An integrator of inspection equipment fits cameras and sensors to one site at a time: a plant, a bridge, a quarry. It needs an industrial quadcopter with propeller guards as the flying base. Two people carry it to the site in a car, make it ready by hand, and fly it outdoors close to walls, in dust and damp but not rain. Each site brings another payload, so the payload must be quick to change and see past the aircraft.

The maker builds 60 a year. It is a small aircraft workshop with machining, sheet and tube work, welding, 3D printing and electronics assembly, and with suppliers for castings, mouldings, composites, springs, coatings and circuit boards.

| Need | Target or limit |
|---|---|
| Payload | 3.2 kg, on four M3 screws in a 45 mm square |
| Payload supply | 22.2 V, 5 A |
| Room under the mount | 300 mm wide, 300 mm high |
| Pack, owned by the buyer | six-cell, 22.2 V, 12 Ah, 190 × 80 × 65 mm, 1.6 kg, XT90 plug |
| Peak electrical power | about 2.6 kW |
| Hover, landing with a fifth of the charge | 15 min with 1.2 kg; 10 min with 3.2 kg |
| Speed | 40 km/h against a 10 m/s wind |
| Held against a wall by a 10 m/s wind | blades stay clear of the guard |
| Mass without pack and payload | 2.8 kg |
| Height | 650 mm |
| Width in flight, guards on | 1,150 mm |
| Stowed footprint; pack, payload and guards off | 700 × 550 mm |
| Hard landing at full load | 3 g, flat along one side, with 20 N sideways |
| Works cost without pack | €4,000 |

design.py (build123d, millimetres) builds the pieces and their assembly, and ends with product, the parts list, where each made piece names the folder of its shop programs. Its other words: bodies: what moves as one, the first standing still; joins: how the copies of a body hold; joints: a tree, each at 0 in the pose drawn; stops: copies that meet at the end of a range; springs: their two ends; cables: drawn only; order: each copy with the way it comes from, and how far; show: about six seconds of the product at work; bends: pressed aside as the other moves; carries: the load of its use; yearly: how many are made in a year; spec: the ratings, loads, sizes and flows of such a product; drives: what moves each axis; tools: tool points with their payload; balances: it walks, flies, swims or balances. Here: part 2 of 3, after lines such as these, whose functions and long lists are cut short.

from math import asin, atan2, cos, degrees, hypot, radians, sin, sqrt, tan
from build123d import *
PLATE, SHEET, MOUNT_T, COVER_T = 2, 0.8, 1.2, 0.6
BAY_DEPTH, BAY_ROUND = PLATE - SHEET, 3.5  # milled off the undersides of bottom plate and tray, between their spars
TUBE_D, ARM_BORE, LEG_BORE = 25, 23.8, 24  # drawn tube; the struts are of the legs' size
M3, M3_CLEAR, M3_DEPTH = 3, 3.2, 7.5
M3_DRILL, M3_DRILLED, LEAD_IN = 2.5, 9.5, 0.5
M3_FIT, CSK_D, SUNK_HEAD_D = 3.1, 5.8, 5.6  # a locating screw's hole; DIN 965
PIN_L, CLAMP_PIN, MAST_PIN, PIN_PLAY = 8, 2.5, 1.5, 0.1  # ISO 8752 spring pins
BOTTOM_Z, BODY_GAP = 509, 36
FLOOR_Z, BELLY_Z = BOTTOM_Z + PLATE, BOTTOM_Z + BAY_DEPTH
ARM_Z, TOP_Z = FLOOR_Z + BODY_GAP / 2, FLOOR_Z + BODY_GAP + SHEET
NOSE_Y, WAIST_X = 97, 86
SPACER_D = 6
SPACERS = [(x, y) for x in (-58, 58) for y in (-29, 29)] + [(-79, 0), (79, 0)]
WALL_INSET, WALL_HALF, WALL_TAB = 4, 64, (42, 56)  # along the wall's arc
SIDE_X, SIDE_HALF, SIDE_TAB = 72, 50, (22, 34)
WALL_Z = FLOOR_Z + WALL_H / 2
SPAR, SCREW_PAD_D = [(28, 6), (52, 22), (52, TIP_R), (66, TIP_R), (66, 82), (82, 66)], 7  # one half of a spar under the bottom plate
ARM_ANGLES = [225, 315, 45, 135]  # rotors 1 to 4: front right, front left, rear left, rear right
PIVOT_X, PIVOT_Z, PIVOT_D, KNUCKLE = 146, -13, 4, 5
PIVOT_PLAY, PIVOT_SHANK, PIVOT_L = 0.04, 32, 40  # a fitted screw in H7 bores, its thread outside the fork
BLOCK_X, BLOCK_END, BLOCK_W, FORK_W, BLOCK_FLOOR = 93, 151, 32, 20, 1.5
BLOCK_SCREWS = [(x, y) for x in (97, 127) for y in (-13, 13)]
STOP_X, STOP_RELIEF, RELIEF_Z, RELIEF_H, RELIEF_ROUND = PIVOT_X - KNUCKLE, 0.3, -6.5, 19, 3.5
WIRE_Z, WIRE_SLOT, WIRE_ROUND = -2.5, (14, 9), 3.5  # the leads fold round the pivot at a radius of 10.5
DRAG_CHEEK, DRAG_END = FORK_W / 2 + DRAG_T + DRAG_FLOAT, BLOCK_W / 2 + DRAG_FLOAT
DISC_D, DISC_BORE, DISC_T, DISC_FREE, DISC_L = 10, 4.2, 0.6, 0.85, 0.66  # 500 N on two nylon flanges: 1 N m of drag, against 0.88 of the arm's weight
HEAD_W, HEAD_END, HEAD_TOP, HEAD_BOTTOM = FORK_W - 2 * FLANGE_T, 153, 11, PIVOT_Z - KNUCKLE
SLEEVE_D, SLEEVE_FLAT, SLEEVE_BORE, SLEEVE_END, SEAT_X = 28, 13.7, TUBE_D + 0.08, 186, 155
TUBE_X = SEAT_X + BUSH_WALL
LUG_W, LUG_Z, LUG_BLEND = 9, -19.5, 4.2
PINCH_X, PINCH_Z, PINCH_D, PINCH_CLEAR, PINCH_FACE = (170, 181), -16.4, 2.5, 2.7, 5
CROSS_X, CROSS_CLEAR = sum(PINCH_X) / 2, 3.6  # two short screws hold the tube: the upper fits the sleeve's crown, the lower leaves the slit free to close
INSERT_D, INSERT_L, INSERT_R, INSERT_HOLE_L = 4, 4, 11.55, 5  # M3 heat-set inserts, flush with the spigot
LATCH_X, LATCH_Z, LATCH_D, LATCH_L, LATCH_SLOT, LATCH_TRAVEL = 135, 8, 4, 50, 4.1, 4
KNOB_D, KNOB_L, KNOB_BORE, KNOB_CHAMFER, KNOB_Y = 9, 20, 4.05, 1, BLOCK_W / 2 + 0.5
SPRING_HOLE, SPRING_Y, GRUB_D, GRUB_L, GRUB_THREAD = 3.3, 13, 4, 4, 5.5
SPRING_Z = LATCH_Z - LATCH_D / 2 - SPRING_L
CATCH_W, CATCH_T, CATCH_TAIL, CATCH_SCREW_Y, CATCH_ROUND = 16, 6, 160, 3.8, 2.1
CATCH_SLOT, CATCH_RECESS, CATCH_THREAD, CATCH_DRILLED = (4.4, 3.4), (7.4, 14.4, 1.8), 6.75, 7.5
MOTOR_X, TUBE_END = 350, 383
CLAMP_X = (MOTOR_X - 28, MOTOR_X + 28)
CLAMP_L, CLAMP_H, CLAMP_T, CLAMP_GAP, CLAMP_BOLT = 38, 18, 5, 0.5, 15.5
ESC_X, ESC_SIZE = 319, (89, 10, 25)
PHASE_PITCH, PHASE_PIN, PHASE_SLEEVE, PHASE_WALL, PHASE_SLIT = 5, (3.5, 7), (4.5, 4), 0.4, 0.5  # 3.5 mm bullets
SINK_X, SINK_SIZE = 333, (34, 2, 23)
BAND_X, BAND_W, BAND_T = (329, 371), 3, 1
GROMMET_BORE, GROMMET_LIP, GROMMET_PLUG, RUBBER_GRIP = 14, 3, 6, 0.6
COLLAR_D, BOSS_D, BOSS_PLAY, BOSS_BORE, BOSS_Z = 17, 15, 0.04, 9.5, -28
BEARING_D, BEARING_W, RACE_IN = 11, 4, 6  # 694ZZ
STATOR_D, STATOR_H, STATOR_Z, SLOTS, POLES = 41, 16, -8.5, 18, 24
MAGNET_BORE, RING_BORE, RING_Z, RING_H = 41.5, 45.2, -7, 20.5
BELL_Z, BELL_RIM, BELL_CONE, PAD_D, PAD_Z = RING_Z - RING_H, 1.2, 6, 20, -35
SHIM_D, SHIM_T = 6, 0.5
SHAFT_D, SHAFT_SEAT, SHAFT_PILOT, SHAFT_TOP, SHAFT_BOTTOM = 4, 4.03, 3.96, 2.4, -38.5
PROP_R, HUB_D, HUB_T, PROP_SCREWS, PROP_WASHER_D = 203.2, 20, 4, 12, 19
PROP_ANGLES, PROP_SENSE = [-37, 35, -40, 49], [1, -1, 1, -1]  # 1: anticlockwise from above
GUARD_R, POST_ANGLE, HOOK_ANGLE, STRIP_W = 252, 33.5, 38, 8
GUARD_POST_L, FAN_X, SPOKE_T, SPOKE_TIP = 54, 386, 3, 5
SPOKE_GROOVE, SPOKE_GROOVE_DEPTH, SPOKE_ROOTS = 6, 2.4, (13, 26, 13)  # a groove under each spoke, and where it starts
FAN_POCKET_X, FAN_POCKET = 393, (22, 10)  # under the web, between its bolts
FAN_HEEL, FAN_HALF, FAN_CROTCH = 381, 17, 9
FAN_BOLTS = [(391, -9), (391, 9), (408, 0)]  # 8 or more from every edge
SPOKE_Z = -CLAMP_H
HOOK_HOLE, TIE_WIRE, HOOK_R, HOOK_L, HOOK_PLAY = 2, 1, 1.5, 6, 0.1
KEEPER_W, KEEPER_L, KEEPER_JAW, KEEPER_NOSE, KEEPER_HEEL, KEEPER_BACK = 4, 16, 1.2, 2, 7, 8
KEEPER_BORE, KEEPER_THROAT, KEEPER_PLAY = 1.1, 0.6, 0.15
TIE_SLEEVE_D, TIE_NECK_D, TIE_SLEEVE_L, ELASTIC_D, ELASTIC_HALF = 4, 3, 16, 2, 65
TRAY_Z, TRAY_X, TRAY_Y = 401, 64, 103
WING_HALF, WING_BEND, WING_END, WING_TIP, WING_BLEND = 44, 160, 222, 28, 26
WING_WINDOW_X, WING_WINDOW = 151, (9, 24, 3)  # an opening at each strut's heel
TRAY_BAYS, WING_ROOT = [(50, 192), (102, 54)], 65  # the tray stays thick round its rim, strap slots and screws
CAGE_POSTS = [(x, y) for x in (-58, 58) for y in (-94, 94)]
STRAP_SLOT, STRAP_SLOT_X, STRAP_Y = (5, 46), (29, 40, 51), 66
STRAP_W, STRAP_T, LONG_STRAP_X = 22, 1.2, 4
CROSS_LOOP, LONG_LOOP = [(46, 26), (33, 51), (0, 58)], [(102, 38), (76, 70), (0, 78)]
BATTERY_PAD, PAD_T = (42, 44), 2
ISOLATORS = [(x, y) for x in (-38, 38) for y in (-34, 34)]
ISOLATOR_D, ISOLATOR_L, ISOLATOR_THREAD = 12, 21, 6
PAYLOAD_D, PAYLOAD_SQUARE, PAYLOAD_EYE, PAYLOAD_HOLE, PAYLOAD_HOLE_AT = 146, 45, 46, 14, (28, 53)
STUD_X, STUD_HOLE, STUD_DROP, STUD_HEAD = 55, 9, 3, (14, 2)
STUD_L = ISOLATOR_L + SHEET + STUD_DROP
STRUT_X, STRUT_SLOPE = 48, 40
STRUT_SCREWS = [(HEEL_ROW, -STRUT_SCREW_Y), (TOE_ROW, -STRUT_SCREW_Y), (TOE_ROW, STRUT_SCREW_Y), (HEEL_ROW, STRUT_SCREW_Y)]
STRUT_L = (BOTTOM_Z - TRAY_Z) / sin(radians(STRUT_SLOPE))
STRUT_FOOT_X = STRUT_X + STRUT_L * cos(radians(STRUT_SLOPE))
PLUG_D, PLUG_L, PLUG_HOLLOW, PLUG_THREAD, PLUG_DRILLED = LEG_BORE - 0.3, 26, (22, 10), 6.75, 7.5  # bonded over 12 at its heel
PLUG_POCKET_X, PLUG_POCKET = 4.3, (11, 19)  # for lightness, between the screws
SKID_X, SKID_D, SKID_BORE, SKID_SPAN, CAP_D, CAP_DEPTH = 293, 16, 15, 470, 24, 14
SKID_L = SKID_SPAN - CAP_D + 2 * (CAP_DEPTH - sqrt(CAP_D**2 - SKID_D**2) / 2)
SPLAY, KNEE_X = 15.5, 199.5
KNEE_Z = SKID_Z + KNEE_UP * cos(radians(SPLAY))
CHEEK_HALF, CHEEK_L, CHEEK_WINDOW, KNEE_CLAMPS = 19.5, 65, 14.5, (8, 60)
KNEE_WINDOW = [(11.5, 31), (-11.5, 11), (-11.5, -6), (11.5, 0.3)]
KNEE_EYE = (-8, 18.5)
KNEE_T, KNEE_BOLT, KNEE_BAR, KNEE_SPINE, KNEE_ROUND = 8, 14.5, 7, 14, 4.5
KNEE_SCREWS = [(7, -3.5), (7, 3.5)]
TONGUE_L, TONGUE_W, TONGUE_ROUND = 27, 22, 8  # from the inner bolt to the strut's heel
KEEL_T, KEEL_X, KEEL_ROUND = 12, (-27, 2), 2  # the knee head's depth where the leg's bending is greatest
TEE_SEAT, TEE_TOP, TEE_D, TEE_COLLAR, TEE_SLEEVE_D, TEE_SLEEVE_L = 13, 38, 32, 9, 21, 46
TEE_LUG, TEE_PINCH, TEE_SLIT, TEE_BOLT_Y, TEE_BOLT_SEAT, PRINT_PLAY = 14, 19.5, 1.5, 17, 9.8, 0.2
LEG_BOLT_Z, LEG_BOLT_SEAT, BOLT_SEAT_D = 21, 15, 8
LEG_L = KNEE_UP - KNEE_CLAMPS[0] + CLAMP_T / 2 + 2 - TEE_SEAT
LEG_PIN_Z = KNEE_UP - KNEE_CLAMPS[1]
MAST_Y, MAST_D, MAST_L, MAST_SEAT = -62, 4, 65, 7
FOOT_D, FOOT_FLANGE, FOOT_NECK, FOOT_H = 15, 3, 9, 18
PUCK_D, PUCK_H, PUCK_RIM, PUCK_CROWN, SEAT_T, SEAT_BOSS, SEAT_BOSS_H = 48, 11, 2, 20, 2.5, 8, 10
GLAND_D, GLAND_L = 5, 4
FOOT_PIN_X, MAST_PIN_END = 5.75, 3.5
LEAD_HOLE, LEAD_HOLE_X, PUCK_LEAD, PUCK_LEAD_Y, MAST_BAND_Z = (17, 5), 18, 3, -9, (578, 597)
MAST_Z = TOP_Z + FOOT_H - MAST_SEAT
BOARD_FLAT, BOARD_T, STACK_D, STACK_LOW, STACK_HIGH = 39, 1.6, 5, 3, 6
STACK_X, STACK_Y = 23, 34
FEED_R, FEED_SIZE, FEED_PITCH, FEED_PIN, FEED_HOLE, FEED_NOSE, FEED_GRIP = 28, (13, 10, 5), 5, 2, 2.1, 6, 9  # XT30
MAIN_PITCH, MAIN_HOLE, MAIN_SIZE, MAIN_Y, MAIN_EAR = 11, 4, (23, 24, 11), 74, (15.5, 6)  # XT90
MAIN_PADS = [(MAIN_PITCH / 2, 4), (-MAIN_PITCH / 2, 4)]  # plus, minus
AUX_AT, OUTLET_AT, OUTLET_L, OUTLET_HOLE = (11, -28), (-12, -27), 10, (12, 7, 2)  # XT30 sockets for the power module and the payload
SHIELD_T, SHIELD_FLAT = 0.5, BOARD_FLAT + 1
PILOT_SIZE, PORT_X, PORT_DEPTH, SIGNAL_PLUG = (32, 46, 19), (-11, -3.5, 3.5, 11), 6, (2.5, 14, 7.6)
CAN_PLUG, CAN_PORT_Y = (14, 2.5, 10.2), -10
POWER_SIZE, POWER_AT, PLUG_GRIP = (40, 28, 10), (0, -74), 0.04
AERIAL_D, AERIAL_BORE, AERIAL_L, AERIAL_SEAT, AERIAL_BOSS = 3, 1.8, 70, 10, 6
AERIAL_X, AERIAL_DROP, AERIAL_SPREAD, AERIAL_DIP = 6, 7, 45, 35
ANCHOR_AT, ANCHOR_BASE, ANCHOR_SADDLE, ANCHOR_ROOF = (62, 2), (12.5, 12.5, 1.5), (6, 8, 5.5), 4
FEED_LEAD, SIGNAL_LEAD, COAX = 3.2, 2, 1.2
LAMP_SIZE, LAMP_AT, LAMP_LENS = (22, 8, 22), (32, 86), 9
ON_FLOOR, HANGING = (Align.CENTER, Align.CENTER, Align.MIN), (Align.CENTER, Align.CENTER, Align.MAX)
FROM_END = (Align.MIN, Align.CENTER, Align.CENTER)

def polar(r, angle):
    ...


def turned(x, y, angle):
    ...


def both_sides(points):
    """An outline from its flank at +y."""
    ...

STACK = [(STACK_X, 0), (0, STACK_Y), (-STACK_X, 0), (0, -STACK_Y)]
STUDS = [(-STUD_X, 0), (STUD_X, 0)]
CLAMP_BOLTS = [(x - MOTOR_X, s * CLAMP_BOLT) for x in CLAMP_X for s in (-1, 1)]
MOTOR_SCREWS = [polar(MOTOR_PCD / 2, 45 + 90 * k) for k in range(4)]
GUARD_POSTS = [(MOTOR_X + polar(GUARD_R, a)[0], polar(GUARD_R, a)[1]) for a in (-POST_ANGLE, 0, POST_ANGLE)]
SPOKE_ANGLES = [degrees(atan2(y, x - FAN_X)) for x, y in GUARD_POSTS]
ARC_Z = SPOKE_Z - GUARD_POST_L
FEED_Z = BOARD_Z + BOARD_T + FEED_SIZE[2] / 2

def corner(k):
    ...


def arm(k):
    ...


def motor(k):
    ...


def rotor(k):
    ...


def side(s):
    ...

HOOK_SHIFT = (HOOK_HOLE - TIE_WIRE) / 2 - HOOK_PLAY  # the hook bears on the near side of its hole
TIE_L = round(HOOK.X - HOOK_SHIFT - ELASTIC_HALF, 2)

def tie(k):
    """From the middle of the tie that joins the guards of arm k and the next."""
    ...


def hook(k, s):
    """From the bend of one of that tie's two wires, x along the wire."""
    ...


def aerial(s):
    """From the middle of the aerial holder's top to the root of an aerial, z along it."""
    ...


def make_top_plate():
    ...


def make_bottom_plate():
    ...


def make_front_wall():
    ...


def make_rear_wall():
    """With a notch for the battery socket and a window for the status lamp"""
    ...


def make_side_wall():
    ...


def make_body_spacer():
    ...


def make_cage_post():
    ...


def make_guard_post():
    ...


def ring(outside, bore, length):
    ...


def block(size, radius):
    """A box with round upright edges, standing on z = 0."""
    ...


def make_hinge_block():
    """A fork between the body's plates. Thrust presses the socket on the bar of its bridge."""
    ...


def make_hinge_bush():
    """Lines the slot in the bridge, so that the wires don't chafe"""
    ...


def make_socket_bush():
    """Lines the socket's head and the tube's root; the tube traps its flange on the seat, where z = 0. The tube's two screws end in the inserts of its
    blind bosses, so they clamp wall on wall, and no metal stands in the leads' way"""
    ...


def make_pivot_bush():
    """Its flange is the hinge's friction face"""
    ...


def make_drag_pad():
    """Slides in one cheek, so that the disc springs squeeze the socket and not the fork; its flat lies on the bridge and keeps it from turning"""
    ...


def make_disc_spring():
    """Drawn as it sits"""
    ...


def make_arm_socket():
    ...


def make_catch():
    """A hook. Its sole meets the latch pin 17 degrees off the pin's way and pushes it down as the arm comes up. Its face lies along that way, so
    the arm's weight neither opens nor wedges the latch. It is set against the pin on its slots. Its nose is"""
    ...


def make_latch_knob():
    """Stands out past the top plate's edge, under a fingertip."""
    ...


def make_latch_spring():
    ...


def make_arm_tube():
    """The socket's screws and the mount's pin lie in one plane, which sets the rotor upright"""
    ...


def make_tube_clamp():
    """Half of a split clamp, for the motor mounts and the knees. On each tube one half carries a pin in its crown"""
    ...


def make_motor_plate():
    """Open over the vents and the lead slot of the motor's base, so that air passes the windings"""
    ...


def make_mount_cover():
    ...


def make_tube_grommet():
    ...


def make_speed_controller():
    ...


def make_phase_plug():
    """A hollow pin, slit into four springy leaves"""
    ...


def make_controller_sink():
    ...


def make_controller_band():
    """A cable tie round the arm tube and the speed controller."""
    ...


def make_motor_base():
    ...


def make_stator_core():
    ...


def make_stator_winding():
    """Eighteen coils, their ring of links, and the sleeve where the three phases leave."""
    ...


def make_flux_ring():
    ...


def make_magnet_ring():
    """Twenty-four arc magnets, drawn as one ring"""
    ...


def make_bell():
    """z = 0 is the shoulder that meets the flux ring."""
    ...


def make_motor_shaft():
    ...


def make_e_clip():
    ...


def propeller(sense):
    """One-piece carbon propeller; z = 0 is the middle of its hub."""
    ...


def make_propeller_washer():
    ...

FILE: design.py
# ---------------------------------------------------------------- guard


def spoke_relief():
    """Makes each spoke a channel, open below and solid at its post, and lightens the web"""
    with BuildSketch() as relief:
        for (x, y), angle, root in zip(GUARD_POSTS, SPOKE_ANGLES, SPOKE_ROOTS):
            with Locations(Rot(0, 0, angle) * Pos(root, 0)):
                SlotOverall(hypot(x - FAN_X, y) - SCREW_PAD_D / 2 - root, SPOKE_GROOVE, align=(Align.MIN, Align.CENTER))
        with Locations((FAN_POCKET_X - FAN_X, 0)):
            RectangleRounded(*FAN_POCKET, BAY_ROUND)
    return relief.sketch


def make_guard_spoke():
    """The three spokes of a guard, cut as one fan whose web is bolted flat on the motor plate; the origin is the point that they fan from."""
    heel, shoulder = FAN_HEEL - FAN_X, FAN_HALF / tan(radians(SPOKE_ANGLES[-1]))
    with BuildPart() as fan:
        with BuildSketch() as outline:
            Polygon((heel, -FAN_HALF), (shoulder, -FAN_HALF), (0, 0), (shoulder, FAN_HALF), (heel, FAN_HALF), align=None)
            for (x, y), angle in zip(GUARD_POSTS, SPOKE_ANGLES):
                with Locations(Rot(0, 0, angle)):
                    RectangleRounded(hypot(x - FAN_X, y) + SPOKE_TIP, STRIP_W, 3, align=(Align.MIN, Align.CENTER))
            fillet([v for v in outline.vertices() if STRIP_W < v.X < shoulder], FAN_CROTCH)
            fillet(outline.vertices().group_by(Axis.X)[0], 3)
            with Locations([(x - FAN_X, y) for x, y in GUARD_POSTS + FAN_BOLTS]):
                Circle(M3_CLEAR / 2, mode=Mode.SUBTRACT)
        extrude(amount=SPOKE_T)
        extrude(spoke_relief(), SPOKE_GROOVE_DEPTH, mode=Mode.SUBTRACT)
    return fan.part


def make_guard_arc():
    """The origin is the rotor's axis."""
    with BuildPart() as arc:
        with BuildSketch():
            with BuildLine(mode=Mode.PRIVATE) as middle:
                CenterArc((0, 0), GUARD_R, -HOOK_ANGLE, 2 * HOOK_ANGLE)
            SlotArc(middle.edge(), STRIP_W)
            with Locations([(x - MOTOR_X, y) for x, y in GUARD_POSTS]):
                Circle(M3_CLEAR / 2, mode=Mode.SUBTRACT)
            with Locations(polar(GUARD_R, HOOK_ANGLE), polar(GUARD_R, -HOOK_ANGLE)):
                Circle(HOOK_HOLE / 2, mode=Mode.SUBTRACT)
        extrude(amount=SHEET, dir=(0, 0, 1))
    return arc.part


def make_tie_wire():
    """A hook that drops into the end of a guard arc, and the line from there toward the elastic."""
    with BuildPart() as wire:
        with BuildLine() as path:
            FilletPolyline((0, 0, -HOOK_L), (0, 0, 0), (TIE_L, 0, 0), radius=HOOK_R)
        with BuildSketch(Plane.XY.offset(-HOOK_L)):
            Circle(TIE_WIRE / 2)
        sweep(path=path.line)
    return wire.part


def make_tie_keeper():
    """Slides along the wire over the end of the arc. Its prongs pass under the arc and snap round the hook's leg, which closes the hook to an eye."""
    web, over, under = STRIP_W / 2 - HOOK_SHIFT + 0.05, KEEPER_PLAY - HOOK_R, -HOOK_R - SHEET - KEEPER_PLAY
    with BuildPart() as keeper:
        with BuildSketch(Plane.XZ):
            Polygon((-KEEPER_NOSE, under - KEEPER_JAW), (KEEPER_HEEL, under - KEEPER_JAW), (KEEPER_L, -KEEPER_JAW), (KEEPER_L, KEEPER_JAW), (HOOK_R, KEEPER_JAW),
                    (HOOK_R, over), (web, over), (web, under), (-KEEPER_NOSE, under), align=None)
        extrude(amount=KEEPER_W / 2, both=True)
        Cylinder(KEEPER_BORE / 2, 2 * KEEPER_L, rotation=(0, 90, 0), mode=Mode.SUBTRACT)
        with BuildSketch(Plane.XY.offset(over)):
            Circle(KEEPER_BORE / 2)
            Rectangle(2 * KEEPER_HEEL, KEEPER_THROAT)
            Polygon((0, 0), (-KEEPER_NOSE, KEEPER_BORE * 0.6), (-KEEPER_NOSE, -KEEPER_BORE * 0.6), align=None)
        extrude(amount=-HOOK_L, mode=Mode.SUBTRACT)
    return keeper.part


def make_tie_sleeve():
    """A crimp sleeve: the wire goes into its neck, the elastic into its thick end."""
    with BuildPart() as sleeve:
        Cylinder(TIE_SLEEVE_D / 2, TIE_SLEEVE_L / 2, align=ON_FLOOR)
        Cylinder(TIE_NECK_D / 2, TIE_SLEEVE_L / 2, align=HANGING)
        rims = sleeve.edges().filter_by(GeomType.CIRCLE).sort_by(Axis.Z)
        chamfer([rims[0], rims[-1]], 0.3)
        Hole(TIE_WIRE / 2)
        Cylinder(ELASTIC_D / 2, TIE_SLEEVE_L / 2, align=ON_FLOOR, mode=Mode.SUBTRACT)
    return sleeve.part


def rod(d, length):
    with BuildPart() as part:
        Cylinder(d / 2, length, align=ON_FLOOR)
    return part.part


# ---------------------------------------------------------------- cage and landing gear


def tray_relief():
    """Thins the tray's middle and its wings, which work as ties"""
    with BuildSketch() as relief:
        for bay in TRAY_BAYS:
            Rectangle(*bay)
        fillet(relief.vertices(), BAY_ROUND)
        with PolarLocations(WING_ROOT, 2):
            Rectangle(WING_END - WING_ROOT + BAY_ROUND, 2 * (WING_HALF + WING_BLEND), align=(Align.MIN, Align.CENTER))
    return relief.sketch


def make_battery_tray():
    """The tray, and the two wings that tie the knees together."""
    with BuildPart() as tray:
        with BuildSketch() as outline:
            RectangleRounded(2 * TRAY_X, 2 * TRAY_Y, 6)
            Polygon(*both_sides([(-WING_END, WING_TIP), (-WING_BEND, WING_HALF), (WING_BEND, WING_HALF), (WING_END, WING_TIP)]), align=None)
            fillet([v for v in outline.vertices() if abs(abs(v.Y) - WING_HALF) < 0.01], WING_BLEND)
            fillet([v for v in outline.vertices() if abs(v.X) > WING_END - 0.01], 6)
            with Locations([(s * x, t * STRAP_Y) for x in STRAP_SLOT_X for s in (1, -1) for t in (1, -1)]):
                SlotOverall(STRAP_SLOT[1], STRAP_SLOT[0], rotation=90, mode=Mode.SUBTRACT)
            with Locations(CAGE_POSTS + ISOLATORS + STUDS):
                Circle(M3_CLEAR / 2, mode=Mode.SUBTRACT)
            with Locations([(s * (STRUT_FOOT_X + x), y) for s in (1, -1) for x, y in STRUT_SCREWS]):
                Circle(M3_CLEAR / 2, mode=Mode.SUBTRACT)
            with Locations([(s * (KNEE_X + x), y) for s in (1, -1) for x, y in KNEE_SCREWS]):
                Circle(M3_CLEAR / 2, mode=Mode.SUBTRACT)
            with GridLocations(2 * WING_WINDOW_X, 0, 2, 1):
                RectangleRounded(*WING_WINDOW, mode=Mode.SUBTRACT)
        extrude(amount=PLATE)
        extrude(tray_relief(), BAY_DEPTH, mode=Mode.SUBTRACT)
        with Locations([(x, y, PLATE) for x, y in ISOLATORS]):  # no head stands under the pack
            CounterSinkHole(M3_CLEAR / 2, CSK_D / 2, PLATE, 90)
    return tray.part


def make_payload_plate():
    with BuildPart() as plate:
        with BuildSketch():
            Circle(PAYLOAD_D / 2)
            Circle(PAYLOAD_EYE / 2, mode=Mode.SUBTRACT)
            with Locations(ISOLATORS):
                Circle(M3_CLEAR / 2, mode=Mode.SUBTRACT)
            with GridLocations(PAYLOAD_SQUARE, PAYLOAD_SQUARE, 2, 2):  # for a gimbal
                Circle(M3_CLEAR / 2, mode=Mode.SUBTRACT)
            with GridLocations(2 * PAYLOAD_HOLE_AT[0], 2 * PAYLOAD_HOLE_AT[1], 2, 2):
                Circle(PAYLOAD_HOLE / 2, mode=Mode.SUBTRACT)
            with Locations(STUDS):
                Circle(STUD_HOLE / 2, mode=Mode.SUBTRACT)
        extrude(amount=SHEET)
    return plate.part


def make_drop_stud():
    """Hangs from the tray through the payload plate without touching it; its head catches the plate if the isolators stretch or tear"""
    with BuildPart() as stud:
        Cylinder(SPACER_D / 2, STUD_L, align=ON_FLOOR)
        chamfer(stud.edges().sort_by(Axis.Z)[-1], 0.3)
        Cylinder(STUD_HEAD[0] / 2, STUD_HEAD[1], align=HANGING)
        with Locations((0, 0, STUD_L)):
            Cylinder(M3 / 2, M3_DEPTH, align=HANGING, mode=Mode.SUBTRACT)
            Cylinder(M3_DRILL / 2, M3_DRILLED, align=HANGING, mode=Mode.SUBTRACT)
    return stud.part


def make_isolator():
    with BuildPart() as bobbin:
        Cylinder(ISOLATOR_D / 2, ISOLATOR_L, align=ON_FLOOR)
        with Locations((0, 0, ISOLATOR_L / 2)):
            Torus(ISOLATOR_D / 2 + 4, 6, mode=Mode.SUBTRACT)
        with Locations(Pos(0, 0, ISOLATOR_L), Rot(180, 0, 0)):
            Cylinder(M3 / 2, ISOLATOR_THREAD, align=HANGING, mode=Mode.SUBTRACT)
    return bobbin.part


def strap(half, below, loop):
    """A hook-and-loop strap that passes under the tray and stands open above it."""
    bulge, shoulder, crown = loop
    with BuildPart() as band:
        with BuildSketch():
            for grow, mode in ((STRAP_T, Mode.ADD), (0, Mode.SUBTRACT)):
                edge, high = half + grow, (shoulder[0] + 0.7 * grow, shoulder[1] + 0.7 * grow)
                with BuildLine():
                    Polyline((-edge, 0), (-edge, -below - grow), (edge, -below - grow), (edge, 0))
                    for s in (1, -1):
                        ThreePointArc((s * edge, 0), (s * (bulge[0] + grow), bulge[1]), (s * high[0], high[1]))
                    ThreePointArc(high, (0, crown[1] + grow), (-high[0], high[1]))
                make_face(mode=mode)
        extrude(amount=STRAP_W / 2, both=True)
    return band.part


def make_cross_strap():
    return strap(STRAP_SLOT_X[1] - STRAP_SLOT[0] / 2, PLATE, CROSS_LOOP)


def make_long_strap():
    return strap(TRAY_Y, PLATE + STRAP_T, LONG_LOOP)


def make_battery_pad():
    return block((*BATTERY_PAD, PAD_T), 3)


def mitre(height):
    """A level cut through a strut, at that length along it."""
    return Plane((0, 0, height), x_dir=(sin(radians(STRUT_SLOPE)), 0, -cos(radians(STRUT_SLOPE))), z_dir=(cos(radians(STRUT_SLOPE)), 0, sin(radians(STRUT_SLOPE))))


def make_strut_tube():
    with BuildPart() as tube:
        with Locations((0, 0, -TUBE_D)):
            add(ring(TUBE_D, LEG_BORE, STRUT_L + 2 * TUBE_D))
        split(bisect_by=mitre(0), keep=Keep.TOP)
        split(bisect_by=mitre(STRUT_L), keep=Keep.BOTTOM)
    return tube.part


def make_strut_plug():
    """Bonded into each end of a strut, with four threads in its level face"""
    with BuildPart() as plug:
        with Locations((0, 0, PLUG_L)):
            Cylinder(PLUG_D / 2, 2 * PLUG_L, align=HANGING)
            chamfer(plug.edges().sort_by(Axis.Z)[-1], LEAD_IN)
            Cylinder(PLUG_HOLLOW[0] / 2, PLUG_HOLLOW[1], align=HANGING, mode=Mode.SUBTRACT)
        with Locations((PLUG_POCKET_X, 0, PLUG_L)):
            Cylinder(PLUG_POCKET[0] / 2, PLUG_POCKET[1], align=HANGING, mode=Mode.SUBTRACT)
            with Locations((0, 0, -PLUG_POCKET[1])):  # the drill's point
                Cone(0, PLUG_POCKET[0] / 2, 0.3 * PLUG_POCKET[0], align=HANGING, mode=Mode.SUBTRACT)
        split(bisect_by=mitre(0), keep=Keep.TOP)
        with Locations(mitre(0)), Locations(STRUT_SCREWS):
            Cylinder(M3 / 2, PLUG_THREAD, align=ON_FLOOR, mode=Mode.SUBTRACT)
            Cylinder(M3_DRILL / 2, PLUG_DRILLED, align=ON_FLOOR, mode=Mode.SUBTRACT)
    return plug.part


def down_leg(across, along):
    """A point of a knee cheek, from the knee: outward across the leg, and down along it."""
    return turned(across, -along, SPLAY)


CHEEK_TOP = TRAY_Z - SHEET - KNEE_Z
CHEEK_BOLTS = [(s * KNEE_BOLT, CHEEK_TOP - KNEE_T / 2) for s in (-1, 1)] + [down_leg(s * CLAMP_BOLT, a) for a in KNEE_CLAMPS for s in (-1, 1)]


def make_knee_cheek():
    bend = CHEEK_HALF * tan(radians(SPLAY / 2))
    with BuildPart() as cheek:
        with BuildSketch() as outline:
            Polygon((-CHEEK_HALF, CHEEK_TOP), (-CHEEK_HALF, -bend), down_leg(-CHEEK_HALF, CHEEK_L), down_leg(CHEEK_HALF, CHEEK_L),
                    (CHEEK_HALF, bend), (CHEEK_HALF, CHEEK_TOP), align=None)
            Polygon(*KNEE_WINDOW, align=None, mode=Mode.SUBTRACT)
            with Locations(down_leg(0, sum(KNEE_CLAMPS) / 2)):
                Rectangle(2 * CHEEK_WINDOW, KNEE_CLAMPS[1] - KNEE_CLAMPS[0] - 2 * CLAMP_T, rotation=SPLAY, mode=Mode.SUBTRACT)
            fillet(outline.vertices(), 2)
            with Locations(*CHEEK_BOLTS, KNEE_EYE):
                Circle(M3_CLEAR / 2, mode=Mode.SUBTRACT)
        extrude(amount=PLATE)
    return cheek.part


TONGUE_SCREWS = [(STRUT_FOOT_X - KNEE_X + x, y) for x, y in STRUT_SCREWS]


def make_knee_head():
    """A beam under the wing, with a cross bar for each of the cheeks' bolts. Its tongue is screwed through the wing to the strut, and reaches to the strut's heel.
    A drifting touchdown on one skid at 3 g and 8 kg bends it with 35 N m: 95 MPa across the toe screws, and 950 N on each. Its plan is"""
    top = KNEE_T / 2
    with BuildPart() as head:
        with BuildSketch(Plane.XY.offset(top)) as plan:
            with GridLocations(2 * KNEE_BOLT, 0, 2, 1):
                RectangleRounded(KNEE_BAR, 2 * CLAMP_H, 1)
            Rectangle(2 * KNEE_BOLT, KNEE_SPINE)
            with Locations((-KNEE_BOLT, 0)):
                Rectangle(TONGUE_L, TONGUE_W, align=(Align.MAX, Align.CENTER))
            tip, corners = plan.vertices().group_by(Axis.X)[0], plan.vertices().filter_by_position(Axis.Y, -TONGUE_W / 2, TONGUE_W / 2)
            fillet(corners - tip, KNEE_ROUND)
            fillet(plan.vertices().group_by(Axis.X)[0], TONGUE_ROUND)
            with Locations(KNEE_SCREWS):
                Circle(M3 / 2, mode=Mode.SUBTRACT)
            with Locations(TONGUE_SCREWS):
                Circle(M3_CLEAR / 2, mode=Mode.SUBTRACT)
        extrude(amount=-KEEL_T)
        with BuildSketch(Plane.XZ):  # both ends are stepped up from the keel
            for x, end in zip(KEEL_X, (Align.MAX, Align.MIN)):
                with Locations((x, -top)):
                    RectangleRounded(TONGUE_L, KNEE_T, KEEL_ROUND, align=(end, Align.MAX))
        extrude(amount=CLAMP_H, both=True, mode=Mode.SUBTRACT)
        with GridLocations(2 * KNEE_BOLT, 0, 2, 1):
            Cylinder(M3_CLEAR / 2, 2 * CLAMP_H, rotation=(90, 0, 0), mode=Mode.SUBTRACT)
    return head.part


def make_leg_tube():
    """The tee's cross bolt and the knee's pin set the skid fore and aft"""
    with BuildPart() as tube:
        add(ring(TUBE_D, LEG_BORE, LEG_L))
        with Locations(Pos(0, 0, LEG_BOLT_Z - TEE_SEAT) * Rot(90, 0, 0)):
            Hole(M3_FIT / 2)
        with Locations(Pos(0, 0, LEG_PIN_Z - TEE_SEAT) * Rot(90, 0, 0)):
            Cylinder((CLAMP_PIN + PIN_PLAY) / 2, TUBE_D, align=ON_FLOOR, mode=Mode.SUBTRACT)
    return tube.part


def make_skid_tube():
    with BuildPart() as tube:
        Cylinder(SKID_D / 2, SKID_L)
        Hole(SKID_BORE / 2)
        with Locations((0, 0, TEE_BOLT_Y)):
            Cylinder(M3_CLEAR / 2, SKID_D, rotation=(0, 90, 0), mode=Mode.SUBTRACT)
    return tube.part

def make_skid_tee():
    """A slit socket for the leg on a sleeve for the skid; a cross bolt goes through each."""
    collar = TEE_TOP - TEE_COLLAR
    with BuildPart() as tee:
        with BuildSketch(Plane.XZ):
            Polygon((0, 0), (TEE_SLEEVE_D / 2 - 0.5, 0), (TEE_D / 2 - 1.5, TEE_SEAT), (TEE_D / 2 - 1, collar - 1), (TEE_D / 2, collar), (TEE_D / 2, TEE_TOP), (0, TEE_TOP), align=None)
        revolve(axis=Axis.Z)
        Cylinder(TEE_SLEEVE_D / 2, TEE_SLEEVE_L, rotation=(90, 0, 0))
        with Locations([Rot(0, a, 0) * Pos(0, TEE_BOLT_Y, TEE_BOLT_SEAT) for a in (90, -90)]):  # seats for the skid bolt and its nut
            Cylinder(BOLT_SEAT_D / 2, 2, align=ON_FLOOR, mode=Mode.SUBTRACT)
        with Locations((0, 0, LEG_BOLT_Z)):
            Cylinder(BOLT_SEAT_D / 2, 2 * LEG_BOLT_SEAT, rotation=(90, 0, 0))
            Cylinder(M3_CLEAR / 2 + 0.1, TEE_D, rotation=(90, 0, 0), mode=Mode.SUBTRACT)
        with Locations((0, 0, collar)):
            Box(TEE_LUG, TEE_PINCH + 4.5, TEE_COLLAR, align=(Align.CENTER, Align.MIN, Align.MIN))
        with Locations((0, 0, TEE_TOP)):
            Cylinder(TUBE_D / 2 + PRINT_PLAY / 2, TEE_TOP - TEE_SEAT, align=HANGING, mode=Mode.SUBTRACT)
            Cone(TUBE_D / 2, TUBE_D / 2 + 0.8, 0.8, align=HANGING, mode=Mode.SUBTRACT)
            Box(TEE_SLIT, TEE_D, TEE_TOP - TEE_SEAT - 3, align=(Align.CENTER, Align.MIN, Align.MAX), mode=Mode.SUBTRACT)
        Cylinder(SKID_D / 2 + PRINT_PLAY / 2, TEE_SLEEVE_L, rotation=(90, 0, 0), mode=Mode.SUBTRACT)
        with Locations([Rot(a, 0, 0) * Pos(0, 0, TEE_SLEEVE_L / 2) for a in (90, -90)]):
            Cone(SKID_D / 2, SKID_D / 2 + LEAD_IN, LEAD_IN, align=HANGING, mode=Mode.SUBTRACT)
        with Locations((0, TEE_BOLT_Y, 0), (0, TEE_PINCH, collar + TEE_COLLAR / 2)):
            Cylinder(M3_CLEAR / 2 + 0.1, TEE_D, rotation=(0, 90, 0), mode=Mode.SUBTRACT)
    return tee.part


def make_skid_cap():
    """A rubber ball; the origin is its centre, and it opens toward -z."""
    with BuildPart() as cap:
        Sphere(CAP_D / 2)
        with Locations((0, 0, (SKID_L - SKID_SPAN + CAP_D) / 2)):
            Cylinder((SKID_D - RUBBER_GRIP) / 2, CAP_D, align=HANGING, mode=Mode.SUBTRACT)
    return cap.part


# ---------------------------------------------------------------- antenna and avionics


def make_mast_foot():
    """Pins through flange and neck keep the compass to the nose"""
    with BuildPart() as foot:
        Cylinder(FOOT_D / 2, FOOT_FLANGE, align=ON_FLOOR)
        Cylinder(FOOT_NECK / 2, FOOT_H, align=ON_FLOOR)
        chamfer(foot.edges().sort_by(Axis.Z)[-1], 1)
        Hole(M3_DRILL / 2)
        Cylinder(M3 / 2, M3_DEPTH, align=ON_FLOOR, mode=Mode.SUBTRACT)
        with Locations((0, 0, FOOT_H)):
            Cylinder(MAST_D / 2 + 0.05, MAST_SEAT, align=HANGING, mode=Mode.SUBTRACT)
        with Locations((-FOOT_PIN_X, 0), Pos(0, 0, FOOT_H - MAST_SEAT + MAST_PIN_END) * Rot(90, 0, 0)):
            Hole(MAST_PIN / 2)
    return foot.part


def make_mast():
    with BuildPart() as mast:
        add(rod(MAST_D, MAST_L))
        with Locations([Pos(0, 0, z) * Rot(90, 0, 0) for z in (MAST_PIN_END, MAST_L - MAST_PIN_END)]):
            Hole(MAST_PIN / 2)
    return mast.part


def make_antenna_seat():
    with BuildPart() as seat:
        Cylinder(PUCK_D / 2, SEAT_T, align=HANGING)
        Cylinder(SEAT_BOSS / 2, SEAT_T + SEAT_BOSS_H, align=HANGING)
        with Locations((0, 0, -SEAT_T - 1)):
            Cylinder(MAST_D / 2 + PRINT_PLAY / 2, SEAT_BOSS_H, align=HANGING, mode=Mode.SUBTRACT)
        chamfer(seat.edges().group_by(Axis.Z)[0], LEAD_IN)
        with Locations(Pos(0, 0, -SEAT_T - 1 - MAST_PIN_END) * Rot(90, 0, 0)):
            Hole((MAST_PIN + PRINT_PLAY) / 2)
        with BuildSketch():  # the lead is laid in from the rim, plug and all
            with Locations((0, PUCK_LEAD_Y - PUCK_D / 4)):
                SlotCenterToCenter(PUCK_D / 2, GLAND_D + 2 * PRINT_PLAY, rotation=90)
        extrude(amount=-SEAT_T, mode=Mode.SUBTRACT)
    return seat.part


def make_antenna():
    with BuildPart() as puck:
        with BuildSketch(Plane.XZ):
            with BuildLine():
                Polyline((PUCK_CROWN / 2, PUCK_H), (0, PUCK_H), (0, 0), (PUCK_D / 2, 0), (PUCK_D / 2, PUCK_RIM))
                TangentArc((PUCK_CROWN / 2, PUCK_H), (PUCK_D / 2, PUCK_RIM), tangent=(1, 0))
            make_face()
        revolve(axis=Axis.Z)
        with Locations((0, PUCK_LEAD_Y)):
            Cylinder(GLAND_D / 2, GLAND_L, align=HANGING)
    return puck.part


def make_mast_band():
    """A cable tie round the mast and the antenna's lead."""
    with BuildPart() as band:
        with BuildSketch():
            with Locations((0, -PUCK_LEAD / 2 - 0.1)):
                SlotOverall(MAST_D + PUCK_LEAD + 0.2 + 2 * BAND_T, MAST_D + 2 * BAND_T, rotation=90)
                SlotOverall(MAST_D + PUCK_LEAD + 0.2, MAST_D, rotation=90, mode=Mode.SUBTRACT)
            with Locations((MAST_D / 2 + 2, -PUCK_LEAD / 2)):
                Rectangle(3, 3)
        extrude(amount=BAND_W / 2, both=True)
    return band.part


# On every XT socket plus lies at the square side of the key, and minus at the chamfered side
FEED_PINS = [turned(FEED_R + 2.5, s * FEED_PITCH / 2, a) for a in ARM_ANGLES for s in (1, -1)]  # plus, minus
AUX_PINS = [(AUX_AT[0] + s * FEED_PITCH / 2, AUX_AT[1] - 2.5) for s in (1, -1)]
OUTLET_PINS = [(OUTLET_AT[0] + s * FEED_PITCH / 2, OUTLET_AT[1]) for s in (1, -1)]


def make_power_board():
    with BuildPart() as board:
        with BuildSketch():
            RegularPolygon(BOARD_FLAT, 8, major_radius=False, rotation=22.5)
            with Locations(STACK):
                Circle(M3_CLEAR / 2, mode=Mode.SUBTRACT)
            with Locations(FEED_PINS + AUX_PINS + OUTLET_PINS):
                Circle(FEED_HOLE / 2, mode=Mode.SUBTRACT)
            with Locations(MAIN_PADS):
                Circle(MAIN_HOLE / 2, mode=Mode.SUBTRACT)
        extrude(amount=BOARD_T)
    return board.part


def make_board_shield():
    """A self-adhesive film between the board's solder side and the conducting floor"""
    with BuildPart() as shield:
        with BuildSketch():
            RegularPolygon(SHIELD_FLAT, 8, major_radius=False, rotation=22.5)
            with Locations(STACK):
                Circle(STACK_D / 2 + 0.5, mode=Mode.SUBTRACT)
            with Locations(OUTLET_AT):
                RectangleRounded(*OUTLET_HOLE, mode=Mode.SUBTRACT)
        extrude(amount=SHIELD_T)
    return shield.part


def feed_nose(grip=0):
    """The keyed section of an XT30 plug."""
    with BuildSketch() as nose:
        Rectangle(FEED_SIZE[1] - 1.4 + grip, FEED_SIZE[2] - 1.4 + grip)
        chamfer(nose.vertices().group_by(Axis.X)[0], 1)
    return nose.sketch


def make_feed_socket():
    with BuildPart() as socket:
        Box(*FEED_SIZE, align=FROM_END)
        extrude(Plane.YZ.offset(FEED_SIZE[0]) * feed_nose(), -FEED_NOSE, mode=Mode.SUBTRACT)
        with Locations((2.5, 0, 0)), GridLocations(0, FEED_PITCH, 1, 2):
            Cylinder(FEED_PIN / 2, FEED_SIZE[2] / 2 + BOARD_T + 1, align=HANGING)
    return socket.part


def make_feed_plug():
    with BuildPart() as plug:
        Box(FEED_GRIP, *FEED_SIZE[1:], align=FROM_END)
        extrude(Plane.YZ * feed_nose(PLUG_GRIP), -FEED_NOSE)
    return plug.part


def make_payload_socket():
    """An upright XT30 under the board, open to the payload through the belly"""
    with BuildPart() as socket:
        Box(*FEED_SIZE[1:], OUTLET_L, align=HANGING)
        extrude(Plane.XY.offset(-OUTLET_L) * feed_nose(), FEED_NOSE, mode=Mode.SUBTRACT)
        with GridLocations(FEED_PITCH, 0, 2, 1):
            Cylinder(FEED_PIN / 2, BOARD_T + 1, align=ON_FLOOR)
    return socket.part


def make_lead_mount():
    """A saddle for a cable tie"""
    with BuildPart() as mount:
        add(block(ANCHOR_BASE, 1.5))
        Box(*ANCHOR_SADDLE, align=ON_FLOOR)
        with Locations((0, 0, ANCHOR_ROOF)):
            Box(BAND_W + 0.4, ANCHOR_SADDLE[1], BAND_T + 0.4, align=HANGING, mode=Mode.SUBTRACT)
    return mount.part


def make_lead_band():
    """A cable tie through the saddle and round an arm's three leads, so that the fold never pulls on a plug"""
    wide, high = 2 * FEED_LEAD + SIGNAL_LEAD + 0.6, FEED_Z - FLOOR_Z + FEED_LEAD / 2 - ANCHOR_ROOF
    with BuildPart() as band:
        with BuildSketch(Plane.YZ):
            with Locations((0, ANCHOR_ROOF + high / 2)):
                RectangleRounded(wide + 2 * BAND_T, high + 2 * BAND_T, BAND_T + 0.5)
                RectangleRounded(wide, high, 0.5, mode=Mode.SUBTRACT)
                with Locations((wide / 2 + 2, 0)):  # its head
                    Rectangle(3, 3)
        extrude(amount=BAND_W / 2, both=True)
    return band.part


def make_aerial_holder():
    """Under the tail, on the battery socket's screws: it holds the receiver's two aerials in a V, clear of the frame"""
    with BuildPart() as holder:
        with BuildSketch():
            SlotCenterToCenter(2 * MAIN_EAR[0], BOLT_SEAT_D)
            with GridLocations(2 * MAIN_EAR[0], 0, 2, 1):
                Circle(M3_CLEAR / 2 + 0.1, mode=Mode.SUBTRACT)
        extrude(amount=-PLATE)
        Box(2 * AERIAL_X + AERIAL_BOSS + 1, BOLT_SEAT_D, AERIAL_DROP + AERIAL_BOSS / 2, align=HANGING)
        with Locations(aerial(0), aerial(1)):
            Cylinder(AERIAL_BOSS / 2, AERIAL_SEAT, align=ON_FLOOR)
            Cylinder((AERIAL_D + PRINT_PLAY) / 2, AERIAL_SEAT, align=ON_FLOOR, mode=Mode.SUBTRACT)
            Cylinder(AERIAL_BORE / 2, AERIAL_SEAT, align=HANGING, mode=Mode.SUBTRACT)
    return holder.part


def make_battery_socket():
    """An anti-spark XT90 in a screw-down shroud"""
    w, length, h = MAIN_SIZE
    with BuildPart() as socket:
        Box(w, length, h, align=(Align.CENTER, Align.MIN, Align.MIN))
        with BuildSketch():
            with Locations((0, MAIN_EAR[1])):
                SlotCenterToCenter(2 * MAIN_EAR[0], 7)
                with GridLocations(2 * MAIN_EAR[0], 0, 2, 1):
                    Circle(M3 / 2, mode=Mode.SUBTRACT)
        extrude(amount=6)
        with BuildSketch(Plane.XZ.offset(-length)) as mouth:
            with Locations((0, h / 2)):
                Rectangle(w - 3, h - 2.4)
                chamfer(mouth.vertices().group_by(Axis.X)[0], 2)
                with GridLocations(MAIN_PITCH, 0, 2, 1):
                    Circle(2.25, mode=Mode.SUBTRACT)
        extrude(amount=length / 2, mode=Mode.SUBTRACT)
    return socket.part


def make_controller_deck():
    with BuildPart() as deck:
        with BuildSketch():
            SlotOverall(2 * STACK_Y + 10, 2 * STACK_X + 10, rotation=90)
            with Locations(STACK):
                Circle(M3_CLEAR / 2, mode=Mode.SUBTRACT)
        extrude(amount=PLATE)
    return deck.part


def make_controller_pad():
    return block((PILOT_SIZE[0] - 2, PILOT_SIZE[1] - 6, PAD_T), 3)


def make_flight_controller():
    """Four ports at each end, and a CAN port in its side for the antenna"""
    with BuildPart() as case:
        add(block(PILOT_SIZE, 2))
        with Locations([(x, s * (PILOT_SIZE[1] - PORT_DEPTH) / 2, PILOT_SIZE[2] / 2) for x in PORT_X for s in (1, -1)]):
            Box(SIGNAL_PLUG[0] - PLUG_GRIP, PORT_DEPTH, SIGNAL_PLUG[2], mode=Mode.SUBTRACT)
        with Locations(((PILOT_SIZE[0] - PORT_DEPTH) / 2, CAN_PORT_Y, PILOT_SIZE[2] / 2)):
            Box(PORT_DEPTH, CAN_PLUG[1] - PLUG_GRIP, CAN_PLUG[2], mode=Mode.SUBTRACT)
    return case.part


def make_power_module():
    return block(POWER_SIZE, 3)


def make_status_lamp():
    with BuildPart() as lamp:
        add(block(LAMP_SIZE, 1.5))
        with Locations((0, LAMP_SIZE[1] / 2, LAMP_SIZE[2] / 2)):
            Cylinder(LAMP_LENS / 2, 3, rotation=(90, 0, 0))
    return lamp.part


# ---------------------------------------------------------------- standard parts

HEADS = {2.5: (4.5, 2), 3: (5.5, 2.5), 4: (7, 3)}  # head diameter, key
NUTS = {3: (5.5, 2.4, 4), 4: (7, 3.2, 5)}  # flats, height of the hexagon, height


def cap_screw(d, length):
    head, key = HEADS[d]
    with BuildPart() as screw:
        Cylinder(head / 2, d, align=ON_FLOOR)
        chamfer(screw.edges().sort_by(Axis.Z)[-1], d / 12)
        Cylinder(d / 2, length, align=HANGING)
        with BuildSketch(Plane.XY.offset(d)):
            RegularPolygon(key / 2, 6, major_radius=False)
        extrude(amount=-0.55 * d, mode=Mode.SUBTRACT)
    return screw.part


def button_screw(length):
    with BuildPart() as screw:
        with BuildSketch(Plane.XZ):
            with BuildLine():
                Polyline((1.25, 1.65), (0, 1.65), (0, -length), (M3 / 2, -length), (M3 / 2, 0), (2.85, 0), (2.85, 0.25))
                RadiusArc((2.85, 0.25), (1.25, 1.65), -3.2)
            make_face()
        revolve(axis=Axis.Z)
        with BuildSketch(Plane.XY.offset(1.65)):
            RegularPolygon(1, 6, major_radius=False)
        extrude(amount=-1, mode=Mode.SUBTRACT)
    return screw.part


def sunk_screw(length):
    with BuildPart() as screw:
        with Locations((0, 0, (SUNK_HEAD_D - CSK_D) / 2)):
            Cone(M3 / 2, SUNK_HEAD_D / 2, (SUNK_HEAD_D - M3) / 2, align=HANGING)
            Cylinder(M3 / 2, length, align=HANGING)
        with BuildSketch():
            RegularPolygon(1, 6, major_radius=False)
        extrude(amount=-1.2, mode=Mode.SUBTRACT)
    return screw.part


def fitted_screw():
    with BuildPart() as screw:
        add(cap_screw(PIVOT_D, PIVOT_L))
        Cylinder(PIVOT_D / 2, PIVOT_SHANK, align=HANGING, mode=Mode.SUBTRACT)
        Cylinder((PIVOT_D - PIVOT_PLAY) / 2, PIVOT_SHANK, align=HANGING)
    return screw.part


def grub_screw():
    with BuildPart() as screw:
        Cylinder(GRUB_D / 2, GRUB_L, align=HANGING)
        chamfer(screw.edges().sort_by(Axis.Z)[0], 0.45)
        with BuildSketch():
            RegularPolygon(1, 6, major_radius=False)
        extrude(amount=-1.5, mode=Mode.SUBTRACT)
    return screw.part


def spring_pin(d):
    """Slit, and drawn closed as it sits."""
    with BuildPart() as pin:
        add(dowel(d + PLUG_GRIP, PIN_L))
        Hole(0.3 * d)
        Box(d, 0.2, PIN_L, align=(Align.MIN, Align.CENTER, Align.MIN), mode=Mode.SUBTRACT)
    return pin.part


def locknut(d):
    flats, hexagon, height = NUTS[d]
    with BuildPart() as nut:
        with BuildSketch():
            RegularPolygon(flats / 2, 6, major_radius=False)
        extrude(amount=hexagon)
        Cylinder(flats / 2 - 0.2, height, align=ON_FLOOR)
        Hole(d / 2)
    return nut.part


def heat_set_insert():
    with BuildPart() as insert:
        Cylinder(INSERT_D / 2, INSERT_L, align=HANGING)
        Hole(M3 / 2)
    return insert.part


def dowel(d, length):
    with BuildPart() as pin:
        Cylinder(d / 2, length, align=ON_FLOOR)
        chamfer(pin.edges().filter_by(GeomType.CIRCLE), d / 10)
    return pin.part


# ---------------------------------------------------------------- assembly

ARMS, SIDES = range(4), range(2)
FLIP, ALONG_X, ALONG_Y, AGAINST_Y = Rot(180, 0, 0), Rot(0, 90, 0), Rot(-90, 0, 0), Rot(90, 0, 0)
ACROSS_ARM = Plane.YZ.location
PAYLOAD_Z = TRAY_Z - PLATE - ISOLATOR_L - SHEET
STRUT_ENDS = (Pos(), Pos(0, 0, STRUT_L) * Rot(0, 180, 0))
CAN_BACK = PILOT_SIZE[0] / 2 - PORT_DEPTH + CAN_PLUG[0]
CROWN_PIN = Pos(0, CLAMP_H - PIN_L) * ALONG_Y
MAST_PINS = [Pos(-FOOT_PIN_X, MAST_Y, TOP_Z + FOOT_FLANGE) * FLIP] + [Pos(0, MAST_Y - PIN_L / 2, MAST_Z + z) * ALONG_Y for z in (MAST_PIN_END, MAST_L - MAST_PIN_END)]
SIGNAL_PORTS = [(x, s) for s in (-1, 1) for x in PORT_X]

if __name__ == "__main__":
    body_spacer, side_wall, cage_post, guard_post = make_body_spacer(), make_side_wall(), make_cage_post(), make_guard_post()
    hinge_block, arm_socket, catch, latch_knob, latch_spring = make_hinge_block(), make_arm_socket(), make_catch(), make_latch_knob(), make_latch_spring()
    hinge_bush, socket_bush, pivot_bush, drag_pad, disc_spring = make_hinge_bush(), make_socket_bush(), make_pivot_bush(), make_drag_pad(), make_disc_spring()
    arm_tube, tube_clamp, motor_plate, mount_cover, grommet = make_arm_tube(), make_tube_clamp(), make_motor_plate(), make_mount_cover(), make_tube_grommet()
    speed_controller, controller_sink, controller_band = make_speed_controller(), make_controller_sink(), make_controller_band()
    phase_plug = make_phase_plug()
    motor_base, stator_core, stator_winding, flux_ring = make_motor_base(), make_stator_core(), make_stator_winding(), make_flux_ring()
    magnet_ring, bell, motor_shaft, e_clip = make_magnet_ring(), make_bell(), make_motor_shaft(), make_e_clip()
    outer_race, inner_race, shim = ring(BEARING_D, RACE_IN + 0.1, BEARING_W), ring(RACE_IN, SHAFT_D, BEARING_W), ring(SHIM_D, SHAFT_D + 0.1, SHIM_T)
    left_propeller, right_propeller, propeller_washer = propeller(1), propeller(-1), make_propeller_washer()
    guard_spoke, guard_arc, tie_keeper, drop_stud = make_guard_spoke(), make_guard_arc(), make_tie_keeper(), make_drop_stud()
    tie_wire, tie_sleeve, elastic = make_tie_wire(), make_tie_sleeve(), rod(ELASTIC_D, 2 * ELASTIC_HALF)
    strut_tube, strut_plug, knee_head, knee_cheek = make_strut_tube(), make_strut_plug(), make_knee_head(), make_knee_cheek()
    leg_tube, skid_tee, skid_tube, skid_cap = make_leg_tube(), make_skid_tee(), make_skid_tube(), make_skid_cap()
    isolator, battery_pad, cross_strap, mast_band = make_isolator(), make_battery_pad(), make_cross_strap(), make_mast_band()
    feed_socket, feed_plug, signal_plug = make_feed_socket(), make_feed_plug(), block(SIGNAL_PLUG, 0.2)
    low_spacer, high_spacer = ring(STACK_D, M3_CLEAR, STACK_LOW), ring(STACK_D, M3_CLEAR, STACK_HIGH)
    lead_mount, lead_band, aerial_tube = make_lead_mount(), make_lead_band(), ring(AERIAL_D, AERIAL_BORE, AERIAL_L)
    m3x6, m3x8, m3x10, m3x12, m3x20 = (button_screw(length) for length in (6, 8, 10, 12, 20))
    cap_m3x12, cap_m3x14, cap_m3x18, cap_m3x20, m3x25, m3x35, m3x45 = (cap_screw(3, length) for length in (12, 14, 18, 20, 25, 35, 45))
    m25x10, sunk_m3x6, pivot_bolt, grub, m3_nut, m4_nut = cap_screw(2.5, 10), sunk_screw(6), fitted_screw(), grub_screw(), locknut(3), locknut(4)
    latch_pin, clamp_pin, mast_pin, insert = dowel(LATCH_D, LATCH_L), spring_pin(CLAMP_PIN), spring_pin(MAST_PIN), heat_set_insert()
    bearing_z, pinch_z = (-BEARING_W, BOSS_Z), TEE_TOP - TEE_COLLAR / 2

    assembly = Compound(children=[
        Pos(0, 0, BOTTOM_Z) * make_bottom_plate(),  # Bottom plate-1
        Pos(0, 0, TOP_Z - SHEET) * make_top_plate(),  # Top plate-1
        Pos(0, WALL_INSET - NOSE_Y, WALL_Z) * Rot(0, 0, 180) * make_front_wall(),  # Front wall-1
        Pos(0, NOSE_Y - WALL_INSET, WALL_Z) * make_rear_wall(),  # Rear wall-1
        *[side(s) * Pos(SIDE_X - SHEET / 2, 0, WALL_Z) * ACROSS_ARM * side_wall for s in SIDES],  # Side wall
        *[Pos(x, y, FLOOR_Z) * body_spacer for x, y in SPACERS],  # Body spacer
        *[Pos(x, y, BOTTOM_Z) * FLIP * m3x8 for x, y in SPACERS],  # Lower spacer screw
        *[Pos(x, y, TOP_Z) * m3x6 for x, y in SPACERS],  # Upper spacer screw
        *[corner(k) * hinge_block for k in ARMS],  # Hinge block
        *[corner(k) * Pos(x, y, BOTTOM_Z - ARM_Z) * FLIP * m3x8 for k in ARMS for x, y in BLOCK_SCREWS],  # Lower block screw
        *[corner(k) * Pos(x, y, TOP_Z - ARM_Z) * m3x6 for k in ARMS for x, y in BLOCK_SCREWS],  # Upper block screw
        *[corner(k) * Pos(STOP_X - STOP_RELIEF, 0, WIRE_Z) * ACROSS_ARM * hinge_bush for k in ARMS],  # Hinge bush
        *[corner(k) * Pos(PIVOT_X, -BLOCK_W / 2, PIVOT_Z) * AGAINST_Y * pivot_bolt for k in ARMS],  # Pivot bolt
        *[corner(k) * Pos(PIVOT_X, FORK_W / 2, PIVOT_Z) * ALONG_Y * drag_pad for k in ARMS],  # Drag pad
        *[corner(k) * Pos(PIVOT_X, DRAG_END + DISC_L, PIVOT_Z) * way * Pos(0, 0, -DISC_L) * disc_spring for k in ARMS for way in (ALONG_Y, AGAINST_Y)],  # Disc spring
        *[corner(k) * Pos(PIVOT_X, DRAG_END + 2 * DISC_L, PIVOT_Z) * ALONG_Y * m4_nut for k in ARMS],  # Pivot nut
        *[corner(k) * Pos(LATCH_X, -LATCH_L / 2, LATCH_Z) * ALONG_Y * latch_pin for k in ARMS],  # Latch pin
        *[corner(k) * Pos(LATCH_X, 0, LATCH_Z) * way * Pos(0, 0, KNOB_Y) * latch_knob for k in ARMS for way in (AGAINST_Y, ALONG_Y)],  # Latch knob
        *[corner(k) * Pos(LATCH_X, s * SPRING_Y, SPRING_Z) * latch_spring for k in ARMS for s in (-1, 1)],  # Latch spring
        *[corner(k) * Pos(LATCH_X, s * SPRING_Y, SPRING_Z - GRUB_L) * FLIP * grub for k in ARMS for s in (-1, 1)],  # Spring screw
        *[arm(k) * arm_socket for k in ARMS],  # Arm socket
        *[arm(k) * Pos(PIVOT_X, 0, PIVOT_Z) * way * Pos(0, 0, HEAD_W / 2) * pivot_bush for k in ARMS for way in (AGAINST_Y, ALONG_Y)],  # Pivot bush
        *[arm(k) * Pos(SEAT_X, 0, 0) * ACROSS_ARM * socket_bush for k in ARMS],  # Socket bush
        *[arm(k) * AGAINST_Y * catch for k in ARMS],  # Catch
        *[arm(k) * Pos(PIVOT_X, s * CATCH_SCREW_Y, HEAD_TOP + CATCH_T - CATCH_RECESS[2]) * m3x10 for k in ARMS for s in (-1, 1)],  # Catch screw
        *[arm(k) * Pos(x, -LUG_W / 2, PINCH_Z) * AGAINST_Y * m25x10 for k in ARMS for x in PINCH_X],  # Pinch screw
        *[arm(k) * Pos(TUBE_X, 0, 0) * ACROSS_ARM * arm_tube for k in ARMS],  # Arm tube
        *[arm(k) * Pos(CROSS_X, 0, 0) * way * Pos(0, 0, INSERT_R) * insert for k in ARMS for way in (Pos(), FLIP)],  # Bush insert
        *[arm(k) * Pos(CROSS_X, 0, SLEEVE_FLAT) * m3x6 for k in ARMS],  # Arm bolt
        *[arm(k) * Pos(CROSS_X, 0, LUG_Z) * FLIP * cap_m3x12 for k in ARMS],  # Lug screw
        *[arm(k) * Pos(TUBE_END, 0, 0) * ALONG_X * grommet for k in ARMS],  # Tube grommet
        *[arm(k) * Pos(x, 0, 0) * half * ACROSS_ARM * tube_clamp for k in ARMS for half in (FLIP, Pos()) for x in CLAMP_X],  # Tube clamp
        *[arm(k) * Pos(CLAMP_X[0], 0, 0) * ACROSS_ARM * CROWN_PIN * clamp_pin for k in ARMS],  # Clamp pin
        *[motor(k) * motor_plate for k in ARMS],  # Motor plate
        *[arm(k) * Pos(MOTOR_X, 0, CLAMP_H) * mount_cover for k in ARMS],  # Mount cover
        *[arm(k) * Pos(MOTOR_X + x, y, CLAMP_H + COVER_T) * m3x45 for k in ARMS for x, y in CLAMP_BOLTS],  # Mount bolt
        *[motor(k) * Pos(x, y) * FLIP * m3_nut for k in ARMS for x, y in CLAMP_BOLTS],  # Mount nut
        *[arm(k) * Pos(ESC_X, -CLAMP_L / 2, 0) * speed_controller for k in ARMS],  # Speed controller
        *[arm(k) * Pos(SINK_X, -CLAMP_L / 2 - ESC_SIZE[1], 0) * controller_sink for k in ARMS],  # Controller heat sink
        *[arm(k) * Pos(ESC_X, -(CLAMP_L + ESC_SIZE[1]) / 2, i * PHASE_PITCH) * ALONG_X * phase_plug for k in ARMS for i in (-1, 0, 1)],  # Phase plug
        *[arm(k) * Pos(x, 0, 0) * ACROSS_ARM * controller_band for k in ARMS for x in BAND_X],  # Controller band
        *[motor(k) * motor_base for k in ARMS],  # Motor base
        *[motor(k) * Pos(x, y, MOUNT_T) * m3x6 for k in ARMS for x, y in MOTOR_SCREWS],  # Motor screw
        *[motor(k) * Pos(0, 0, STATOR_Z) * stator_core for k in ARMS],  # Stator core
        *[motor(k) * Pos(0, 0, STATOR_Z) * stator_winding for k in ARMS],  # Stator winding
        *[motor(k) * Pos(0, 0, z) * outer_race for k in ARMS for z in bearing_z],  # Bearing outer ring
        *[rotor(k) * Pos(0, 0, z) * inner_race for k in ARMS for z in bearing_z],  # Bearing inner ring
        *[rotor(k) * Pos(0, 0, z) * shim for k in ARMS for z in (0, BOSS_Z - SHIM_T)],  # Shim
        *[rotor(k) * motor_shaft for k in ARMS],  # Motor shaft
        *[rotor(k) * Pos(0, 0, SHIM_T) * e_clip for k in ARMS],  # Shaft clip
        *[rotor(k) * Pos(0, 0, BELL_Z) * bell for k in ARMS],  # Bell
        *[rotor(k) * Pos(0, 0, RING_Z) * flux_ring for k in ARMS],  # Flux ring
        *[rotor(k) * Pos(0, 0, STATOR_Z) * magnet_ring for k in ARMS],  # Magnet ring
        *[rotor(k) * Pos(0, 0, PAD_Z - HUB_T / 2) * left_propeller for k in ARMS if PROP_SENSE[k] > 0],  # Propeller CCW
        *[rotor(k) * Pos(0, 0, PAD_Z - HUB_T / 2) * right_propeller for k in ARMS if PROP_SENSE[k] < 0],  # Propeller CW
        *[rotor(k) * Pos(0, 0, PAD_Z - HUB_T - PLATE) * propeller_washer for k in ARMS],  # Propeller washer

        *[rotor(k) * Pos(s * PROP_SCREWS / 2, 0, PAD_Z - HUB_T - PLATE) * FLIP * m3x12 for k in ARMS for s in (-1, 1)],  # Propeller screw
        *[arm(k) * Pos(FAN_X, 0, SPOKE_Z) * guard_spoke for k in ARMS],  # Guard spoke
        *[arm(k) * Pos(x, y, SPOKE_Z + SPOKE_T) * m3x10 for k in ARMS for x, y in FAN_BOLTS],  # Spoke bolt
        *[arm(k) * Pos(x, y, SPOKE_Z - MOUNT_T) * FLIP * m3_nut for k in ARMS for x, y in FAN_BOLTS],  # Spoke nut
        *[arm(k) * Pos(x, y, ARC_Z) * guard_post for k in ARMS for x, y in GUARD_POSTS],  # Guard post
        *[arm(k) * Pos(x, y, SPOKE_Z + SPOKE_T) * m3x8 for k in ARMS for x, y in GUARD_POSTS],  # Upper guard screw
        *[arm(k) * Pos(MOTOR_X, 0, ARC_Z - SHEET) * guard_arc for k in ARMS],  # Guard arc
        *[arm(k) * Pos(x, y, ARC_Z - SHEET) * FLIP * m3x6 for k in ARMS for x, y in GUARD_POSTS],  # Lower guard screw
        *[hook(k, s) * tie_wire for k in ARMS for s in SIDES],  # Tie wire
        *[hook(k, s) * tie_keeper for k in ARMS for s in SIDES],  # Tie keeper
        *[hook(k, s) * Pos(TIE_L, 0) * ALONG_X * tie_sleeve for k in ARMS for s in SIDES],  # Tie sleeve
        *[tie(k) * Pos(-ELASTIC_HALF, 0) * ALONG_X * elastic for k in ARMS],  # Tie elastic
        *[Pos(x, y, TRAY_Z) * cage_post for x, y in CAGE_POSTS],  # Cage post
        *[Pos(x, y, FLOOR_Z) * m3x8 for x, y in CAGE_POSTS],  # Upper post screw
        *[Pos(x, y, TRAY_Z - PLATE) * FLIP * m3x8 for x, y in CAGE_POSTS],  # Lower post screw
        Pos(0, 0, TRAY_Z - PLATE) * make_battery_tray(),  # Battery tray-1
        *[side(s) * Pos(0, STRAP_Y, TRAY_Z) * battery_pad for s in SIDES],  # Battery pad
        *[side(s) * Pos(0, STRAP_Y, TRAY_Z) * AGAINST_Y * cross_strap for s in SIDES],  # Cross strap
        Pos(LONG_STRAP_X, 0, TRAY_Z) * ACROSS_ARM * make_long_strap(),  # Long strap-1
        *[Pos(x, y, PAYLOAD_Z + SHEET) * isolator for x, y in ISOLATORS],  # Isolator
        *[Pos(x, y, TRAY_Z) * sunk_m3x6 for x, y in ISOLATORS],  # Upper isolator screw
        *[Pos(x, y, PAYLOAD_Z) * FLIP * m3x6 for x, y in ISOLATORS],  # Lower isolator screw
